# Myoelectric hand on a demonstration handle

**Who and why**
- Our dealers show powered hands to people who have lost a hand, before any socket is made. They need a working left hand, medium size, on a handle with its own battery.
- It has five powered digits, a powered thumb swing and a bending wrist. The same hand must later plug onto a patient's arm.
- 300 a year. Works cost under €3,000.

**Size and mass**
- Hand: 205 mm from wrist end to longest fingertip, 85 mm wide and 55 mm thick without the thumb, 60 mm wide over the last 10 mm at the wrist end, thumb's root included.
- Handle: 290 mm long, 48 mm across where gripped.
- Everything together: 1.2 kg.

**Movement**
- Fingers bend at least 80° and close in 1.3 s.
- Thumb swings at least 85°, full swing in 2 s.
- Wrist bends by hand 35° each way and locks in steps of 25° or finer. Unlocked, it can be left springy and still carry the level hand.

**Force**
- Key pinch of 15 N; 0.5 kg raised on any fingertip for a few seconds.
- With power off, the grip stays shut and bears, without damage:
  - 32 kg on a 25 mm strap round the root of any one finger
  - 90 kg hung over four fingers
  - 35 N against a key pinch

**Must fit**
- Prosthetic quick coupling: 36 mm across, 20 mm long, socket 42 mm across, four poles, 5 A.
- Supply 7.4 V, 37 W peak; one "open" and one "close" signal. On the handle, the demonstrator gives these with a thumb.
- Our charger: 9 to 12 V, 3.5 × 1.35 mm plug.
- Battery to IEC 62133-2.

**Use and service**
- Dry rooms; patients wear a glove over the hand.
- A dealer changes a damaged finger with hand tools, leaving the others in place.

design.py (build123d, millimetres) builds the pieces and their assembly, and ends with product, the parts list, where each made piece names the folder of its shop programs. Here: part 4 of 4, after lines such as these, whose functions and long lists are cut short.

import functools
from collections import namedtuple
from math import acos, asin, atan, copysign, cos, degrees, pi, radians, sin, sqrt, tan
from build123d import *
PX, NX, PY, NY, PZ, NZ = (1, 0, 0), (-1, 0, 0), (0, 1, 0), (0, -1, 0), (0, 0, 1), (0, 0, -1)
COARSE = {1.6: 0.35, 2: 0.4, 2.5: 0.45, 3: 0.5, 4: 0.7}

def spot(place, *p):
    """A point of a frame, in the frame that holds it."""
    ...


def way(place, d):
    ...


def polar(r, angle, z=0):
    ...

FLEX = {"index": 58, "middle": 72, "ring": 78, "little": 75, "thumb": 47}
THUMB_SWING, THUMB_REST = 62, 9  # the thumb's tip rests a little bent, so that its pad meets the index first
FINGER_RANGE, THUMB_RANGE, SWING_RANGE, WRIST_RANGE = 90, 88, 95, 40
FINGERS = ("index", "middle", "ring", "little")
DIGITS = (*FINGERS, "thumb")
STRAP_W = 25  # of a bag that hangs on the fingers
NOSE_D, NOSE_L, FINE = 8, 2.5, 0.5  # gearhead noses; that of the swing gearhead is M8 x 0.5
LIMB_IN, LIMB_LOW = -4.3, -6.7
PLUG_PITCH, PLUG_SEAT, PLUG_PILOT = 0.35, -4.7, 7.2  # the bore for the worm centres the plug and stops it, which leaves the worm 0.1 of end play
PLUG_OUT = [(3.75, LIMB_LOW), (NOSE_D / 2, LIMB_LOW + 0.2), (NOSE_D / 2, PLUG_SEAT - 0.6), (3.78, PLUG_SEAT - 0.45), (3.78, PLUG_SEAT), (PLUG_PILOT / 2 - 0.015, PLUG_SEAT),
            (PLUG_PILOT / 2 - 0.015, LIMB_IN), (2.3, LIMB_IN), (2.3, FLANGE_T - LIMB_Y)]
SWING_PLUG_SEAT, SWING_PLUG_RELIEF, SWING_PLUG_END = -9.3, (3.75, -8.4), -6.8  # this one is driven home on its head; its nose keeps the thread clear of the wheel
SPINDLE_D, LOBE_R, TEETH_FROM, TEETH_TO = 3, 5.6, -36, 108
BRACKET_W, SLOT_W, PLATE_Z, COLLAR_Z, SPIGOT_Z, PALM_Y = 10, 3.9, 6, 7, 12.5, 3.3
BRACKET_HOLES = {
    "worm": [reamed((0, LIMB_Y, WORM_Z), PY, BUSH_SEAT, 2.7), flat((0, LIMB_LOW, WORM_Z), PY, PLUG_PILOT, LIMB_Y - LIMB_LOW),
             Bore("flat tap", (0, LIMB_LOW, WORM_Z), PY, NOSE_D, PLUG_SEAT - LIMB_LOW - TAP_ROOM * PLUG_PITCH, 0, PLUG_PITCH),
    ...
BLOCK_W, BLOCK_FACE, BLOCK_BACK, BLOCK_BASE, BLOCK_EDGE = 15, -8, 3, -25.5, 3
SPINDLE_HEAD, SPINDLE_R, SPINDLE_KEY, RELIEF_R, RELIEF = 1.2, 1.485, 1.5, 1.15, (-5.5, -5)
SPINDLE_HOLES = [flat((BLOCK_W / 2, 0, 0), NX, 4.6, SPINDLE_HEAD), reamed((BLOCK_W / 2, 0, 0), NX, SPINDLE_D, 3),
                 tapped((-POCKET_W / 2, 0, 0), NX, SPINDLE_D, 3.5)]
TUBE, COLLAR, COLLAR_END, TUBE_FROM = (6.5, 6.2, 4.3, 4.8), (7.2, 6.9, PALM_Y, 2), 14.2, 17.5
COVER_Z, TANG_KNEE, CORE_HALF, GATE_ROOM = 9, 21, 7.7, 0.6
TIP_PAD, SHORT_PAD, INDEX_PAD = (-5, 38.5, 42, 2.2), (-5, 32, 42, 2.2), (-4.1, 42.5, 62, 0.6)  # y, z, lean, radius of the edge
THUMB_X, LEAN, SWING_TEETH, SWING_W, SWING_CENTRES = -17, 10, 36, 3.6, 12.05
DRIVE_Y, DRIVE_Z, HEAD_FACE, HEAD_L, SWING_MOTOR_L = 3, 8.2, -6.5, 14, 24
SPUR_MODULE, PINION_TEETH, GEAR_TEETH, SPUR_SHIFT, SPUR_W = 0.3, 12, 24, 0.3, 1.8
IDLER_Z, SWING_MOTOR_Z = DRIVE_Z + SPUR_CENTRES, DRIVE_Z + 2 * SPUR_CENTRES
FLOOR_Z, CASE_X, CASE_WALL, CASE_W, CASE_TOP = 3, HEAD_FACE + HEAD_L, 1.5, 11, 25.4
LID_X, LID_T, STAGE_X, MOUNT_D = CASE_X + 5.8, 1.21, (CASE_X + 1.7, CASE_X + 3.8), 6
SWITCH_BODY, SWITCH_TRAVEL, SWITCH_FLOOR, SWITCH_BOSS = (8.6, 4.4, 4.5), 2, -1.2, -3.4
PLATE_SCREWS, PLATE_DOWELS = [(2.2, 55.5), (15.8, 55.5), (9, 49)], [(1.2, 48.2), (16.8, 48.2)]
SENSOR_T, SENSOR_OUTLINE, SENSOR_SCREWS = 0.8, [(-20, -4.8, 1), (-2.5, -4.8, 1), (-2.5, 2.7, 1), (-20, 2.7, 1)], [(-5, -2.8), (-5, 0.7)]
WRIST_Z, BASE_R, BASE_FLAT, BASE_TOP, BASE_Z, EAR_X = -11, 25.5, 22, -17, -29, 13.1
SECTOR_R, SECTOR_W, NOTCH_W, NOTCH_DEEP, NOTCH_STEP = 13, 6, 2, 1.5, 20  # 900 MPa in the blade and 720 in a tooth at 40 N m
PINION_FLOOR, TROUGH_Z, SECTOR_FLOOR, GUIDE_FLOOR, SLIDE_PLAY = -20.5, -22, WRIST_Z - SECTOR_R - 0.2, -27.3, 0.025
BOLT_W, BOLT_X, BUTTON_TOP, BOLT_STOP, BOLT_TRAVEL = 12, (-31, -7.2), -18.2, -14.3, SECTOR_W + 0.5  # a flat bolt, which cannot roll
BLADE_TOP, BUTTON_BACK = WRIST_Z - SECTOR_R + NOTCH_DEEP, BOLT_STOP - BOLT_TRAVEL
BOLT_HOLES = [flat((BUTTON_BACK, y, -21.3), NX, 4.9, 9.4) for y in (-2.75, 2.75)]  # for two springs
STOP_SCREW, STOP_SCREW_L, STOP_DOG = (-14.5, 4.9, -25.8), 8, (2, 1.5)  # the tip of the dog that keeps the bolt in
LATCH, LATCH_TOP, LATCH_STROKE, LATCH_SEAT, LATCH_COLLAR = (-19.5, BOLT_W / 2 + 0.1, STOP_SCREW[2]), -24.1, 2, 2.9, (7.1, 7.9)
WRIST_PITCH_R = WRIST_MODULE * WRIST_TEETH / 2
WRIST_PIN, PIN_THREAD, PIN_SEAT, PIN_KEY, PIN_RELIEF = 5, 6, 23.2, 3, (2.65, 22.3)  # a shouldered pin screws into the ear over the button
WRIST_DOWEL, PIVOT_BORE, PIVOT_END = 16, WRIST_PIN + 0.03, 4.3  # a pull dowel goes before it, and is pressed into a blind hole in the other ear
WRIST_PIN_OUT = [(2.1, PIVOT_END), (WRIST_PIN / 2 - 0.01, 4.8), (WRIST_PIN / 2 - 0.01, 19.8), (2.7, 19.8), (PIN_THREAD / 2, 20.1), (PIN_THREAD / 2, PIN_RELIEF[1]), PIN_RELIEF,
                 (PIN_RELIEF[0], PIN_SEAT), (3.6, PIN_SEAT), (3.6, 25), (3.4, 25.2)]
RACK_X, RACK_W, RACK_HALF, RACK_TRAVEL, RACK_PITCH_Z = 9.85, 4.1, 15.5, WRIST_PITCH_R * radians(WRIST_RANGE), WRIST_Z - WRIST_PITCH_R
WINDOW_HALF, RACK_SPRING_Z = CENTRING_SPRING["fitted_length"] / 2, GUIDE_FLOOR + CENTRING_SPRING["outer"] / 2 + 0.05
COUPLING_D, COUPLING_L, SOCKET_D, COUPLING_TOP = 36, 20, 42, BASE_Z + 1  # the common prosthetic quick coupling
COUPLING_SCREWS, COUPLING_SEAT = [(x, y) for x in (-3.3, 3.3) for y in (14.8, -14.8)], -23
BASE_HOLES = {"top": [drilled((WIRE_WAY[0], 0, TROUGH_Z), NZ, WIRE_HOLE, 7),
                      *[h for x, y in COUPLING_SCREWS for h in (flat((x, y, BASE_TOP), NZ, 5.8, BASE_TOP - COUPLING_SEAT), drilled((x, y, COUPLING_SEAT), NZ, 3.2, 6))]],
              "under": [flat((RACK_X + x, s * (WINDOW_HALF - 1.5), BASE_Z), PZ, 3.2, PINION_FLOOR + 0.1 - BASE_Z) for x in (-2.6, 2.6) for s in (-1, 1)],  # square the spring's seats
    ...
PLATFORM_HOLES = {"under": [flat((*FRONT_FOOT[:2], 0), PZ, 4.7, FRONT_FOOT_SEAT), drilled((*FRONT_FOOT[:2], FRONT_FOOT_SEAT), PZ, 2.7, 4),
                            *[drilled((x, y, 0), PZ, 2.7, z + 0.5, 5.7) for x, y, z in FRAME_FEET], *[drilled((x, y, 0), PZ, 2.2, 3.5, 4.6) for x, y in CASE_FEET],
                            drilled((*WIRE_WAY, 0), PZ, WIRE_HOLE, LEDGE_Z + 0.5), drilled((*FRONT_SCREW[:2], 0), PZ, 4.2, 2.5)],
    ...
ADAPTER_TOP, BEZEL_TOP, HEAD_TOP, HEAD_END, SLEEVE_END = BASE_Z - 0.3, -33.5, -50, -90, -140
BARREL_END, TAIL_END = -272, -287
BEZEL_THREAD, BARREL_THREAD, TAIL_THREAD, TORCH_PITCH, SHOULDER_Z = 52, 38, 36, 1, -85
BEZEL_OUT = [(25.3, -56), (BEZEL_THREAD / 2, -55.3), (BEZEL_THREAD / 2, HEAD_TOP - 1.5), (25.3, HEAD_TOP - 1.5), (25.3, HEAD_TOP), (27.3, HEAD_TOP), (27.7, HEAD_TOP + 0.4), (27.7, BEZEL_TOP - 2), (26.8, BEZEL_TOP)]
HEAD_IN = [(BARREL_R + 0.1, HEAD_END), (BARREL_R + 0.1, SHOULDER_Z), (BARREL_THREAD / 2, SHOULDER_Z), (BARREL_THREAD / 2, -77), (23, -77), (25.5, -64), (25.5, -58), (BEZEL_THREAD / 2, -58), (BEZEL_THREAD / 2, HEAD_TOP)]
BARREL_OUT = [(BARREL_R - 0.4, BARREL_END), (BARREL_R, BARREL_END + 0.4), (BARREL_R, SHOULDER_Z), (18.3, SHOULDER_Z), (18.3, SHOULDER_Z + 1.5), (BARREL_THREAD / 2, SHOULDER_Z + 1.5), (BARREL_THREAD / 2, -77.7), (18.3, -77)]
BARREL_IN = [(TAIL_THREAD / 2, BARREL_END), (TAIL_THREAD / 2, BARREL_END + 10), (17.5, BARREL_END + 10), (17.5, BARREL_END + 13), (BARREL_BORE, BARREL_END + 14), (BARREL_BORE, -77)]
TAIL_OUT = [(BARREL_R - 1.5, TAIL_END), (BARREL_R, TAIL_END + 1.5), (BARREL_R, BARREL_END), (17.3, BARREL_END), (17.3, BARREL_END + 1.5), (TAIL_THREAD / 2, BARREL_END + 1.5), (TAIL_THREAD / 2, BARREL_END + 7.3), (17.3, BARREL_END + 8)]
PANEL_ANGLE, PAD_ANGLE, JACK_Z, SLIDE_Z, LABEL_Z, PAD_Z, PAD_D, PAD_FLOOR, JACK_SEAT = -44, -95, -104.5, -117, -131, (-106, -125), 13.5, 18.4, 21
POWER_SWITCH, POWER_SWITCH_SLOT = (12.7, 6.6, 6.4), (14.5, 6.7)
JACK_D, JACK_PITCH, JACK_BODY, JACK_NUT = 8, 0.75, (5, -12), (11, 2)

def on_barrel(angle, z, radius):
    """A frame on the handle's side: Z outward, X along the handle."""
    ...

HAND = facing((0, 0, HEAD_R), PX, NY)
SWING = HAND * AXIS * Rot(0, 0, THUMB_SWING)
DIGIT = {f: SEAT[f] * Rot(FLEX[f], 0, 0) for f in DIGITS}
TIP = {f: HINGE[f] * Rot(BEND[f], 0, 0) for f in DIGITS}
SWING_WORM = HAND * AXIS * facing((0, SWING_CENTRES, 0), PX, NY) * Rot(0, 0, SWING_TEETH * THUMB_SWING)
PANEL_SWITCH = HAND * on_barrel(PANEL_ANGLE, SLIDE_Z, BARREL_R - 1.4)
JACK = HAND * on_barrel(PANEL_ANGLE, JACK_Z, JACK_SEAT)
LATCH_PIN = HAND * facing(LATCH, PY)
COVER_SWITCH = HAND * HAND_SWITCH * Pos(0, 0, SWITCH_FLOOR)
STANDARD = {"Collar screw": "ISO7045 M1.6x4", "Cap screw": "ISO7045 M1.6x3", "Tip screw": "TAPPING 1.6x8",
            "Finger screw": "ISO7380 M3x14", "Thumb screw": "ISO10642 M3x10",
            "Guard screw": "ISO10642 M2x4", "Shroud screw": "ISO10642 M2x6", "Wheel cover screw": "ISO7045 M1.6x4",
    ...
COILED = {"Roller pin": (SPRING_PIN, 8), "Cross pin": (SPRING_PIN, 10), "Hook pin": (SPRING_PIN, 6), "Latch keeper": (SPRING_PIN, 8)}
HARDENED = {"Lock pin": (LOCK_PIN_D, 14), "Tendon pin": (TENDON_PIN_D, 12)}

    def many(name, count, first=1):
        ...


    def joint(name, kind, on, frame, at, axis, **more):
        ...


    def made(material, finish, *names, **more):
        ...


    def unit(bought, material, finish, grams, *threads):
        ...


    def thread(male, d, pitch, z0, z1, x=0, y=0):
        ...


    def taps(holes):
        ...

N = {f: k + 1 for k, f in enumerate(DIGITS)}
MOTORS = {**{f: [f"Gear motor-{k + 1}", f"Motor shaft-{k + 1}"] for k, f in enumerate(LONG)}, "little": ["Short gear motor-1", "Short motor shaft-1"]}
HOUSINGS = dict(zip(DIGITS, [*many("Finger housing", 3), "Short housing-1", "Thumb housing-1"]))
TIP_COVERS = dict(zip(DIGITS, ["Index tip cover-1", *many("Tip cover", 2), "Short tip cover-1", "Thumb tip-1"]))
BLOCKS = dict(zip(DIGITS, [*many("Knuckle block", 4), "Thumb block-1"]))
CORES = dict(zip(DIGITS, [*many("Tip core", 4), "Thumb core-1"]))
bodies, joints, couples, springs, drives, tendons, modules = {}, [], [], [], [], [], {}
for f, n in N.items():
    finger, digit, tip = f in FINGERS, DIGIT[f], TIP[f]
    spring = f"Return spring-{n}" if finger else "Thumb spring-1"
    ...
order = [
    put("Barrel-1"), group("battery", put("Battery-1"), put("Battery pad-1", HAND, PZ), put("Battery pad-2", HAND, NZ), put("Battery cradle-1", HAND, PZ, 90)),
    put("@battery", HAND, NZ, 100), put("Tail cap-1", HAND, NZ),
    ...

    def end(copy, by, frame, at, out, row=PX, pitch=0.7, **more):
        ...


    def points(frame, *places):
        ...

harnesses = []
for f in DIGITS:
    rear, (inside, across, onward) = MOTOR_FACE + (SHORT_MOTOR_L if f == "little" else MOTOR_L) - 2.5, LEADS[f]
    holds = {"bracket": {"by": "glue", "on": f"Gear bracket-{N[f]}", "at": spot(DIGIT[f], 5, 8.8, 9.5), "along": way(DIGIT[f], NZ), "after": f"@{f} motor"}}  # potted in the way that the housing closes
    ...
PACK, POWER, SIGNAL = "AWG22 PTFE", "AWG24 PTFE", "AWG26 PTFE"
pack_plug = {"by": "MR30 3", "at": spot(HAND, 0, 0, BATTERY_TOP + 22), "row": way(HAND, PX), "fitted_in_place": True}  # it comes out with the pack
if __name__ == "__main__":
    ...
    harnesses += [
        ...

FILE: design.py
        {"name": "Handle", "after": "@battery",  # each branch is led out through its hole and soldered there before its unit is seated
         "ends": {"pack": {**pack_plug, "out": way(HAND, PZ), "mates": "Pack leads.plug"},
                  "switch": end("Handle switch-1", "solder", PANEL_SWITCH, (0, 0, -POWER_SWITCH[2]), NZ, pitch=4.7, fitted_in_place=True),
                  "jack": end("Charge socket-1", "solder", JACK, (0, 0, JACK_BODY[1]), NZ, pitch=4, fitted_in_place=True),
                  **{name: end(f"Input pad-{k + 1}", "solder", HAND * on_barrel(PAD_ANGLE, PAD_Z[k], PAD_FLOOR), (0, 0, 0), NZ, pitch=1.5, fitted_in_place=True) for k, name in enumerate(("open", "close"))},
                  "coupling": end("Coupling socket-1", "solder", HAND, (0, 0, COUPLING_TOP - COUPLING_L - 3), NZ, pitch=3, fitted_in_place=True)},
         "holds": {"fork": {"at": spot(HAND, -5, 7, -122), "along": way(HAND, PZ)}},
         "runs": [["pack", 110, *points(HAND, *[polar(12, 90 * k, -149 + 2.4 * k) for k in range(6)]), "fork", 120, "coupling"],
                  ["switch", 70, "fork"], ["close", 70, "fork"], ["jack", 70, "fork"], ["open", 70, "fork"]],
         "wires": [["PACK", "pack.1", "switch.2", PACK + " red", 2.5], ["CHARGE", "pack.3", "jack.1", PACK + " orange", 0.8], ["VBAT", "switch.1", "coupling.1", POWER + " red", 2.5],
                   ["GND", "pack.2", "jack.2", PACK + " black", 2.5], ["GND", "jack.2", "coupling.2", POWER + " black", 2.5],
                   ["VBAT", "switch.1", "close.1", POWER + " red", 0.01], ["VBAT", "coupling.1", "open.1", POWER + " red", 0.01],
                   ["OPEN", "open.2", "coupling.3", SIGNAL + " yellow", 0.01], ["CLOSE", "close.2", "coupling.4", SIGNAL + " blue", 0.01]]}]

    ALLOY, TORCH, NYLON, BRONZE = "aluminium 7075-T6", "aluminium 6061-T6", "PA6-GF30", "phosphor bronze"
    BLACK = "#101012 anodised"
    MOTOR_NAME = "DC gear motor 10 mm, {} W, 4.5 V, all-steel planetary gearbox 64:1 for 0.1 N m and 0.2 briefly, flatted pilot, with leads"
    GEARHEAD, SWING_MOTOR = "planetary gearbox 10 mm, 16:1, all-steel gears, 0.1 N m and 0.2 briefly, with input shaft, two flats on the output", "coreless DC motor 10 x 24, 6 V, 3 W, with leads"
    COUPLING = "prosthetic wrist quick coupling 36 mm with detent brake and 4-pole coaxial slip ring, 5 A"
    HANDLE_SLIDE, HAND_SLIDE = "miniature power slide switch SPDT, 12.7 x 6.6, low lever, 6 A 28 V", "slide switch SPDT, 8.6 x 4.4, 2 mm travel, 0.1 A 12 V"
    product = {
        "name": "Myoelectric prosthetic hand on a demonstration handle",
        "yearly": 300,
        "pieces": {
            **made(ALLOY, "aluminium", "Palm frame", "Knuckle plate", "Thumb carrier", "Transfer case", "Transfer lid"),
            **made(ALLOY, "aluminium", "Knuckle block", "Thumb block", threads=taps(SPINDLE_HOLES)),
            **made(ALLOY, "aluminium", "Gear bracket", threads=taps(BRACKET_HOLES["worm"])),

            **made(ALLOY, "aluminium", "Platform", threads=taps(PLATFORM_HOLES["plug"])),
            **made(ALLOY, BLACK, "Wrist base", threads=taps(BASE_HOLES["pins"])),
            **made("stainless steel 420", "blackened steel", "Wrist pin", threads=[thread(True, PIN_THREAD, FINE, WRIST_PIN_OUT[3][1], PIN_RELIEF[1])]),
            **made("aluminium 5052-H32", "aluminium", "Thumb guard"),
            **made(TORCH, BLACK, "Adapter"),
            **made(TORCH, BLACK, "Bezel", threads=[thread(True, BEZEL_THREAD, TORCH_PITCH, BEZEL_OUT[0][1], BEZEL_OUT[2][1])]),
            **made(TORCH, BLACK, "Torch head", threads=[thread(False, BEZEL_THREAD, TORCH_PITCH, HEAD_IN[-2][1], HEAD_TOP), thread(False, BARREL_THREAD, TORCH_PITCH, SHOULDER_Z, HEAD_IN[3][1])]),
            **made(TORCH, BLACK, "Barrel", threads=[thread(True, BARREL_THREAD, TORCH_PITCH, BARREL_OUT[5][1], BARREL_OUT[-1][1]), thread(False, TAIL_THREAD, TORCH_PITCH, BARREL_END, BARREL_IN[1][1])]),
            **made(TORCH, BLACK, "Tail cap", threads=[thread(True, TAIL_THREAD, TORCH_PITCH, TAIL_OUT[5][1], TAIL_OUT[-1][1])]),
            **made(BRONZE, "bronze", "Worm wheel"),  # from hard-drawn CuSn8 bar; a stall presses the line of contact with 500 to 710 MPa, and 32 kg on one finger bend two teeth with 280, against a yield of 450: the wheel's limit
            **made(BRONZE, "bronze", "Worm bush", "Swing worm bush", "Idler bush", "Swing wheel"),
            **made(BRONZE, "bronze", "Worm plug", threads=[thread(True, NOSE_D, PLUG_PITCH, LIMB_LOW, PLUG_OUT[3][1])]),
            **made(BRONZE, "bronze", "Swing plug", threads=[thread(True, NOSE_D, PLUG_PITCH, SWING_PLUG_RELIEF[1], SWING_PLUG_END)]),
            **made("stainless steel 420", "stainless steel", "Spindle", threads=[thread(True, SPINDLE_D, COARSE[SPINDLE_D], -BLOCK_W / 2, RELIEF[0])]),
            **made("stainless steel 303", "stainless steel", "Spigot", "Idler shaft", "Transfer pinion", "Wrist pinion", "Hinge pin", "Pivot pin", "Latch pin"),
            **made("stainless steel 420", "stainless steel", "Worm", "Swing worm", "Bevel gear", "Wrist support", "Lock bolt", "Tendon stud"),
            **made("brass C360", "brass", "Transfer gear", "Wrist rack"),
            **made(NYLON, "black plastic", "Finger housing", "Short housing", "Thumb housing", "Knuckle cap", "Tip core", "Thumb core", "Back cover", "Palm cover", "Thumb shroud"),
            **made("TPU", "black plastic", "Tip cover", "Short tip cover", "Thumb tip"),
            **made("TPU", "#c9c3a8 plastic", "Index tip cover"),  # conductive, for touch screens; its path to the chassis is left out
            **made("PA12", "black plastic", "Wheel cover", "Battery cradle", "Lead clamp"),
            **made("acetal (POM)", "white plastic", "Roller"),
            **made("PA6", "white plastic", "Wire bush"),
            **made("PVC", "clear", "Sleeve"),
            **made("foam", "dark grey foam", "Battery pad"),
            **made("spring steel", "spring steel", "Return spring", "Thumb spring", "Centring spring", "Lock spring", "Latch spring"),
            **made("FR4", "green", "Main board", "Sensor board"),
            **{name: {"bought": size, "finish": "blackened steel" if name in ("Collar screw", "Cap screw", "Clamp screw", "Shroud screw", "Coupling screw") else "stainless steel"} for name, size in STANDARD.items()},
            **{name: unit(f"coiled spring pin ISO 8750 {d} x {length}", "stainless steel", "stainless steel", 0.004 * d * d * length) for name, (d, length) in COILED.items()},
            **{name: unit(f"hardened dowel pin {d} m6 x {length}, steel, ISO 8734", "hardened steel", "steel", 0.006 * d * d * length) for name, (d, length) in HARDENED.items()},
            "Wrist dowel": unit(f"hardened pull dowel pin {WRIST_PIN} m6 x {WRIST_DOWEL}, steel, ISO 8735", "hardened steel", "steel", 2.1),
            "Gear motor": unit(MOTOR_NAME.format(1.5), "steel", "nickel", 17.5),
            "Motor shaft": unit(MOTOR_NAME.format(1.5), "steel", "steel", 0.2),
            "Short gear motor": unit(MOTOR_NAME.format(0.75), "steel", "nickel", 14.5),
            "Short motor shaft": unit(MOTOR_NAME.format(0.75), "steel", "steel", 0.2),
            "Swing gearhead": unit(GEARHEAD, "steel", "nickel", 6.7, thread(True, NOSE_D, FINE, -NOSE_L, 0)),
            "Gearhead output": unit(GEARHEAD, "steel", "steel", 0.2),
            "Gearhead input": unit(GEARHEAD, "steel", "steel", 0.4),
            "Swing motor": unit(SWING_MOTOR, "steel", "nickel", 10.5, thread(True, MOUNT_D, FINE, 0, CASE_WALL)),
            "Swing rotor": unit(SWING_MOTOR, "steel", "steel", 0.3),
            "Swing bush": unit("sintered bronze bush 4 x 8 x 4", "sintered bronze SINT-A50, oil-soaked", "bronze", 1),
            "Pivot bush": unit("sintered bronze bush 3 x 6 x 4", "sintered bronze SINT-A50, oil-soaked", "bronze", 0.6),
            "Magnet": unit("neodymium disc magnet 2.5 x 1, diametral", "neodymium", "nickel", 0.04),
            "Coupling plug": unit(COUPLING, "stainless steel", "stainless steel", 60, *[thread(False, 3, COARSE[3], 0, -6, x, y) for x, y in COUPLING_SCREWS]),
            "Coupling socket": unit(COUPLING, "aluminium", "aluminium", 30),
            "Handle switch": unit(HANDLE_SLIDE, "PA6", "black plastic", 2),
            "Handle switch lever": unit(HANDLE_SLIDE, "acetal", "black plastic", 0.05),
            "Hand switch": unit(HAND_SLIDE, "PA6", "black plastic", 0.4),
            "Hand switch lever": unit(HAND_SLIDE, "acetal", "black plastic", 0.05),
            "Charge socket": unit("DC barrel socket 3.5 x 1.35, rear mounting, M8, 12 V 1 A", "brass, nickel-plated", "nickel", 2, thread(True, JACK_D, JACK_PITCH, -4, JACK_NUT[1])),
            "Socket nut": unit("slotted round panel nut M8x0.75, 11 wide, 2 thick, brass", "brass, nickel-plated", "nickel", 0.7, thread(False, JACK_D, JACK_PITCH, 0, JACK_NUT[1])),
            "Bolt stop screw": unit("dog point set screw ISO 4028 M3 x 8, 45H", "hardened steel", "blackened steel", 0.3, thread(True, 3, COARSE[3], STOP_DOG[1], STOP_SCREW_L)),
            "Input pad": unit("force-sensing resistor button 13.5 mm, with solder tabs", "PET", "#c8cfa8 plastic", 0.3),
            "Label": unit("self-adhesive blank label 12 x 9.5", "PET", "white plastic", 0.05),
            "Battery": unit("lithium polymer battery pack 7.4 V 1.8 Ah, 6 A, with protection board, 3 A resettable fuse, thermistor, "
                            "built-in 0.8 A charge controller with blocking diode for 9 to 12 V, and three leads", "lithium polymer", "blue plastic", 74)},
        "bodies": {
            "handle": ["Barrel-1"],
            "handle switch": ["Handle switch lever-1"],
            "wrist turn": ["Coupling plug-1", "Wrist base-1", "Bolt stop screw-1", "Latch keeper-1", "Latch spring-1", *many("Coupling screw", 4), "Wrist pin-1", "Wrist dowel-1", "Wire bush-1",
                           *many("Lock spring", 2), "Centring spring-1"],
            "wrist latch": ["Latch pin-1"],
            "wrist lock": ["Lock bolt-1"],
            "wrist rack": ["Wrist rack-1"],
            "wrist bend": [c for name, count in {
                "Wrist support": 1, "Wrist pinion": 1, "Pinion screw": 2, "Platform": 1, "Front support screw": 1, "Support screw": 1, "Support dowel": 1, "Swing gearhead": 1, "Swing worm bush": 1, "Transfer case": 1,
                "Transfer lid": 1, "Lid screw": 3, "Case screw": 2, "Swing motor": 1, "Swing bush": 1, "Wheel cover": 1, "Wheel cover screw": 1, "Palm frame": 1, "Frame screw": 2, "Pivot bush": 1, "Sensor board": 1,
                "Sensor screw": len(SENSOR_SCREWS), "Knuckle plate": 1, "Plate screw": len(PLATE_SCREWS), "Main board": 1, "Board screw": 3, "Back cover": 1, "Long cover screw": 2, "Cover screw": 2, "Palm cover": 1,
                "Hand switch": 1, "Knuckle block": 4, "Finger screw": 4, "Worm wheel": 4, "Spindle": 4, "Lock pin": 4, "Swing plug": 1, "Idler bush": 2,
                "Plate dowel": 2, "Tendon stud": 4, "Lead clamp": 1, "Lead clamp screw": 2, "Front frame screw": 1}.items() for c in many(name, count)] + ["Wire bush-2"],
            "hand switch": ["Hand switch lever-1"],
            "thumb swing": ["Thumb carrier-1", "Spigot-1", "Swing wheel-1", "Clamp screw-1", "Pivot pin-1", "Magnet-1", "Thumb block-1", "Thumb screw-1", "Thumb guard-1",
                            *many("Guard screw", 2), "Thumb shroud-1", *many("Shroud screw", 2), "Worm wheel-5", "Spindle-5", "Lock pin-5"],
            "swing worm": ["Swing worm-1", "Gearhead output-1"],
            "swing input": ["Gearhead input-1", "Transfer gear-2"],
            "swing idler": ["Idler shaft-1", "Transfer gear-1", "Transfer pinion-2"],
            "swing rotor": ["Swing rotor-1", "Transfer pinion-1"],
            **bodies},
        "joins": [  # screws in metal go in with medium thread locker
            *[[a, b, "press"] for a, b in [
                ("Sleeve-1", "Barrel-1"),  # shrunk on with hot air
                ("Support dowel-1", "Platform-1"), *[(dowel, "Palm frame-1") for dowel in many("Plate dowel", 2)],
                ("Swing bush-1", "Platform-1"), ("Pivot bush-1", "Palm frame-1"), ("Pivot pin-1", "Thumb carrier-1"), ("Spigot-1", "Swing wheel-1"),
                ("Idler bush-1", "Transfer case-1"), ("Idler bush-2", "Transfer lid-1"), ("Swing worm bush-1", "Platform-1"), ("Latch keeper-1", "Wrist base-1"), ("Wrist dowel-1", "Wrist base-1"),
                *[pair for f, n in N.items() for pair in ((f"Worm bush-{n}", f"Gear bracket-{n}"), (f"Lock pin-{n}", BLOCKS[f]), (f"Hinge pin-{n}", CORES[f]),
                                                          (f"Hook pin-{n}", CORES[f]), (f"Cross pin-{n}", HOUSINGS[f]))],
                *[(f"Roller pin-{N[f]}", HOUSINGS[f]) for f in FINGERS]]],
            ["Thumb carrier-1", "Spigot-1", "clamp"],
            *[[a, b, "glue"] for a, b in [
                ("Input pad-1", "Barrel-1"), ("Input pad-2", "Barrel-1"), ("Label-1", "Sleeve-1"), ("Handle switch-1", "Barrel-1"), ("Coupling socket-1", "Adapter-1"),
                ("Wire bush-1", "Wrist base-1"), ("Wire bush-2", "Platform-1"), ("Battery pad-1", "Battery-1"), ("Battery pad-2", "Battery-1"),
                *[(f"Tendon pin-{n}", CORES[f]) for f, n in N.items()], *[(f"Tendon stud-{N[f]}", f"Worm wheel-{N[f]}") for f in FINGERS],  # each stud goes in through its tendon's loop
                ("Swing rotor-1", "Transfer pinion-1"), ("Idler shaft-1", "Transfer gear-1"), ("Idler shaft-1", "Transfer pinion-2"),  # the lid keeps the last gear on its flat
                ("Hand switch-1", "Palm cover-1"), ("Magnet-1", "Pivot pin-1"),
                ("Swing plug-1", "Platform-1"), *[(f"Worm plug-{n}", f"Gear bracket-{n}") for n in N.values()],  # thread locker
                *[(f"Spindle-{n}", BLOCKS[f]) for f, n in N.items()],  # and keeps the rocking digits from undoing their spindles
                ("Swing gearhead-1", "Platform-1"), ("Swing motor-1", "Transfer case-1"),  # and the swing drive from undoing its noses
                *[(MOTORS[f][0], f"Gear bracket-{n}") for f, n in N.items()],  # retaining compound
                *[pair for f, n in N.items() for pair in ((f"Bevel gear-{n}", f"Worm-{n}"), (f"Bevel gear-{n + 5}", MOTORS[f][1]))]]]],
        "joints": [
            joint("handle switch", "slide", "handle", PANEL_SWITCH, (0, 0, -1), NX, range=[0, SWITCH_TRAVEL]),
            joint("wrist turn", "hinge", "handle", HAND, (0, 0, COUPLING_TOP - COUPLING_L / 2), PZ, holds_by=["Coupling socket-1", "Coupling plug-1"]),
            joint("wrist lock", "slide", "wrist turn", HAND, (BUTTON_BACK, 0, (GUIDE_FLOOR + BUTTON_TOP) / 2), PX, range=[0, BOLT_TRAVEL]),
            joint("wrist latch", "slide", "wrist turn", LATCH_PIN, (0, 0, LATCH_SEAT), NZ, range=[0, LATCH_STROKE], after={"wrist lock": BOLT_TRAVEL}),
            joint("wrist rack", "slide", "wrist turn", HAND, (RACK_X, 0, RACK_SPRING_Z), PY, range=[-RACK_TRAVEL, RACK_TRAVEL]),
            joint("wrist bend", "hinge", "wrist turn", HAND, (0, 0, WRIST_Z), PX, range=[-WRIST_RANGE, WRIST_RANGE], after={"wrist lock": BOLT_TRAVEL}, holds_by=["Lock bolt-1", "Wrist support-1"]),
            joint("hand switch", "slide", "wrist bend", COVER_SWITCH, (0, 0, -1), NX, range=[0, SWITCH_TRAVEL]),
            joint("thumb swing", "hinge", "wrist bend", SWING, (0, 0, 0), PZ, range=[-THUMB_SWING, SWING_RANGE - THUMB_SWING], holds_by=["Swing worm-1", "Swing wheel-1"]),
            joint("swing worm", "hinge", "wrist bend", SWING_WORM, (0, 0, 0), PZ),
            *[joint(name, "hinge", "wrist bend", HAND, (CASE_X, DRIVE_Y, z), PX) for name, z in (("swing input", DRIVE_Z), ("swing idler", IDLER_Z), ("swing rotor", SWING_MOTOR_Z))],
            *joints],
        "couples": [
            {"follows": "wrist rack", "drive": "wrist bend", "ratio": radians(WRIST_PITCH_R), "between": ["Wrist rack-1", "Wrist pinion-1"]},
            {"follows": "swing worm", "drive": "thumb swing", "ratio": SWING_TEETH, "between": ["Swing worm-1", "Swing wheel-1"]},
            {"follows": "swing input", "drive": "swing worm", "ratio": 16, "between": ["Gearhead input-1", "Gearhead output-1"], "unit": True},
            {"follows": "swing idler", "drive": "swing input", "ratio": -GEAR_TEETH / PINION_TEETH, "between": ["Transfer pinion-2", "Transfer gear-2"]},
            {"follows": "swing rotor", "drive": "swing idler", "ratio": -GEAR_TEETH / PINION_TEETH, "between": ["Transfer pinion-1", "Transfer gear-1"]},
            *couples],
        "springs": [
            *[{"copy": copy, "from": ["wrist turn", spot(HAND, BOLT_STOP, *h.at[1:])], "to": ["wrist lock", spot(HAND, BUTTON_BACK - h.depth, *h.at[1:])]} for copy, h in zip(many("Lock spring", 2), BOLT_HOLES)],
            {"copy": "Latch spring-1", "from": ["wrist turn", spot(LATCH_PIN, 0, 0, LATCH_SEAT)], "to": ["wrist latch", spot(LATCH_PIN, 0, 0, LATCH_COLLAR[0])]},
            {"copy": "Centring spring-1", "from": ["wrist turn", spot(HAND, RACK_X, -WINDOW_HALF, RACK_SPRING_Z)], "to": ["wrist rack", spot(HAND, RACK_X, WINDOW_HALF, RACK_SPRING_Z)], "window": True},
            *springs],
        "drives": [*drives, {"joint": "thumb swing", "by": ["Swing motor-1", "Swing rotor-1"], "rated": 0.7, "peak": 1.1, "speed": 55}],  # 4 x 16 x 36 at 20%; its head, the last two stages of a digit's, gives 65 and 102 mN m
        "tools": [{"on": TIP_COVERS[f], "at": spot(TIP[f], 0, -5, SHORT_PAD[1] if f == "little" else 33), "payload_kg": 0.5} for f in DIGITS],  # an estimate; a straight finger stalls at 8.4 N, the little one at 5.9
        # VBAT: the pack's 7.4 V, 2.5 A (5 A while five digits stall), by its 3 A fuse, its plug, the handle's switch, the coupling's slip ring and the supply leads to J1.
        # CHARGE: the socket feeds only the pack's own charge controller, which reads the thermistor; its diode keeps the socket dead.
        # VM: VBAT behind the 5 A fuse and Q1, which the hand's switch (switch leads, J9) turns on; either switch stops all drives, and the worms hold without a brake.
        # +3V3: from U2, 30 mA, for processor, radio and the thumb's angle sensor (sensor leads, J8).
        # Motors, each on a MOSFET bridge of its own, with a level shifter for its high sides, and limited to 0.95 A (the thumb to 1.35): index J2, middle J3, ring J4, little J5, thumb J6, swing J7.
        # A divider on VM lets the processor read the pack: under 6.8 V the sounder BZ1 warns, and under 6.4 V the hand only opens, well before the pack's protection cuts off.
        # The two pads reach the processor's analogue inputs through poles 3 and 4 of the slip ring.
        "cables": tendons,
        "harnesses": harnesses,
        "order": order,
        "show": [
            {"move": {**{f: 2 - FLEX[f] for f in DIGITS}}, "seconds": 1},
            {"move": {"thumb swing": 15 - THUMB_SWING}, "seconds": 1},
            {"move": {"index": 25 - FLEX["index"], **{f: 80 - FLEX[f] for f in FINGERS[1:]}}, "seconds": 1},
            {"move": {"thumb": THUMB_RANGE - 0.5 - FLEX["thumb"]}, "seconds": 1.2},  # key pinch
            {"move": {**{f: 15 - FLEX[f] for f in DIGITS}, "thumb swing": 0}, "seconds": 1.2},
            {"move": {f: 0 for f in DIGITS}, "seconds": 0.8},
            {"move": {"wrist lock": BOLT_TRAVEL}, "seconds": 0.3},
            {"move": {"wrist bend": NOTCH_STEP}, "seconds": 0.6},
            {"move": {"wrist turn": 30}, "seconds": 0.6},
            {"move": {"wrist turn": 0}, "seconds": 0.6},
            {"move": {"wrist bend": 0}, "seconds": 0.6},
            {"move": {"wrist lock": 0}, "seconds": 0.3}],
        "stands": False,
        "mounted": ["Barrel-1"],  # a hand holds it, not a bench
        "spec": {"grams": 950, "volts": 7.4, "watts": 37,  # hand with coupling 480 g; bending wrist 70 g and handle 400 g are estimates
                 "loads": [*[{"on": HOUSINGS[f], "newtons": 314, "way": way(DIGIT[f], PY), "at": spot(DIGIT[f], 0, TUBE[2], COLLAR_Z + STRAP_W / 2)} for f in FINGERS],  # 32 kg on a strap round any one finger; the hand's 90 kg ask less of each
                           {"on": "Thumb core-1", "newtons": 35, "way": way(TIP["thumb"], PY), "at": spot(TIP["thumb"], 0, -3, TANG_KNEE)}]}}  # the key pinch that the worm must hold; the first stall gives 17 N here, and more comes only from pulsing the motor
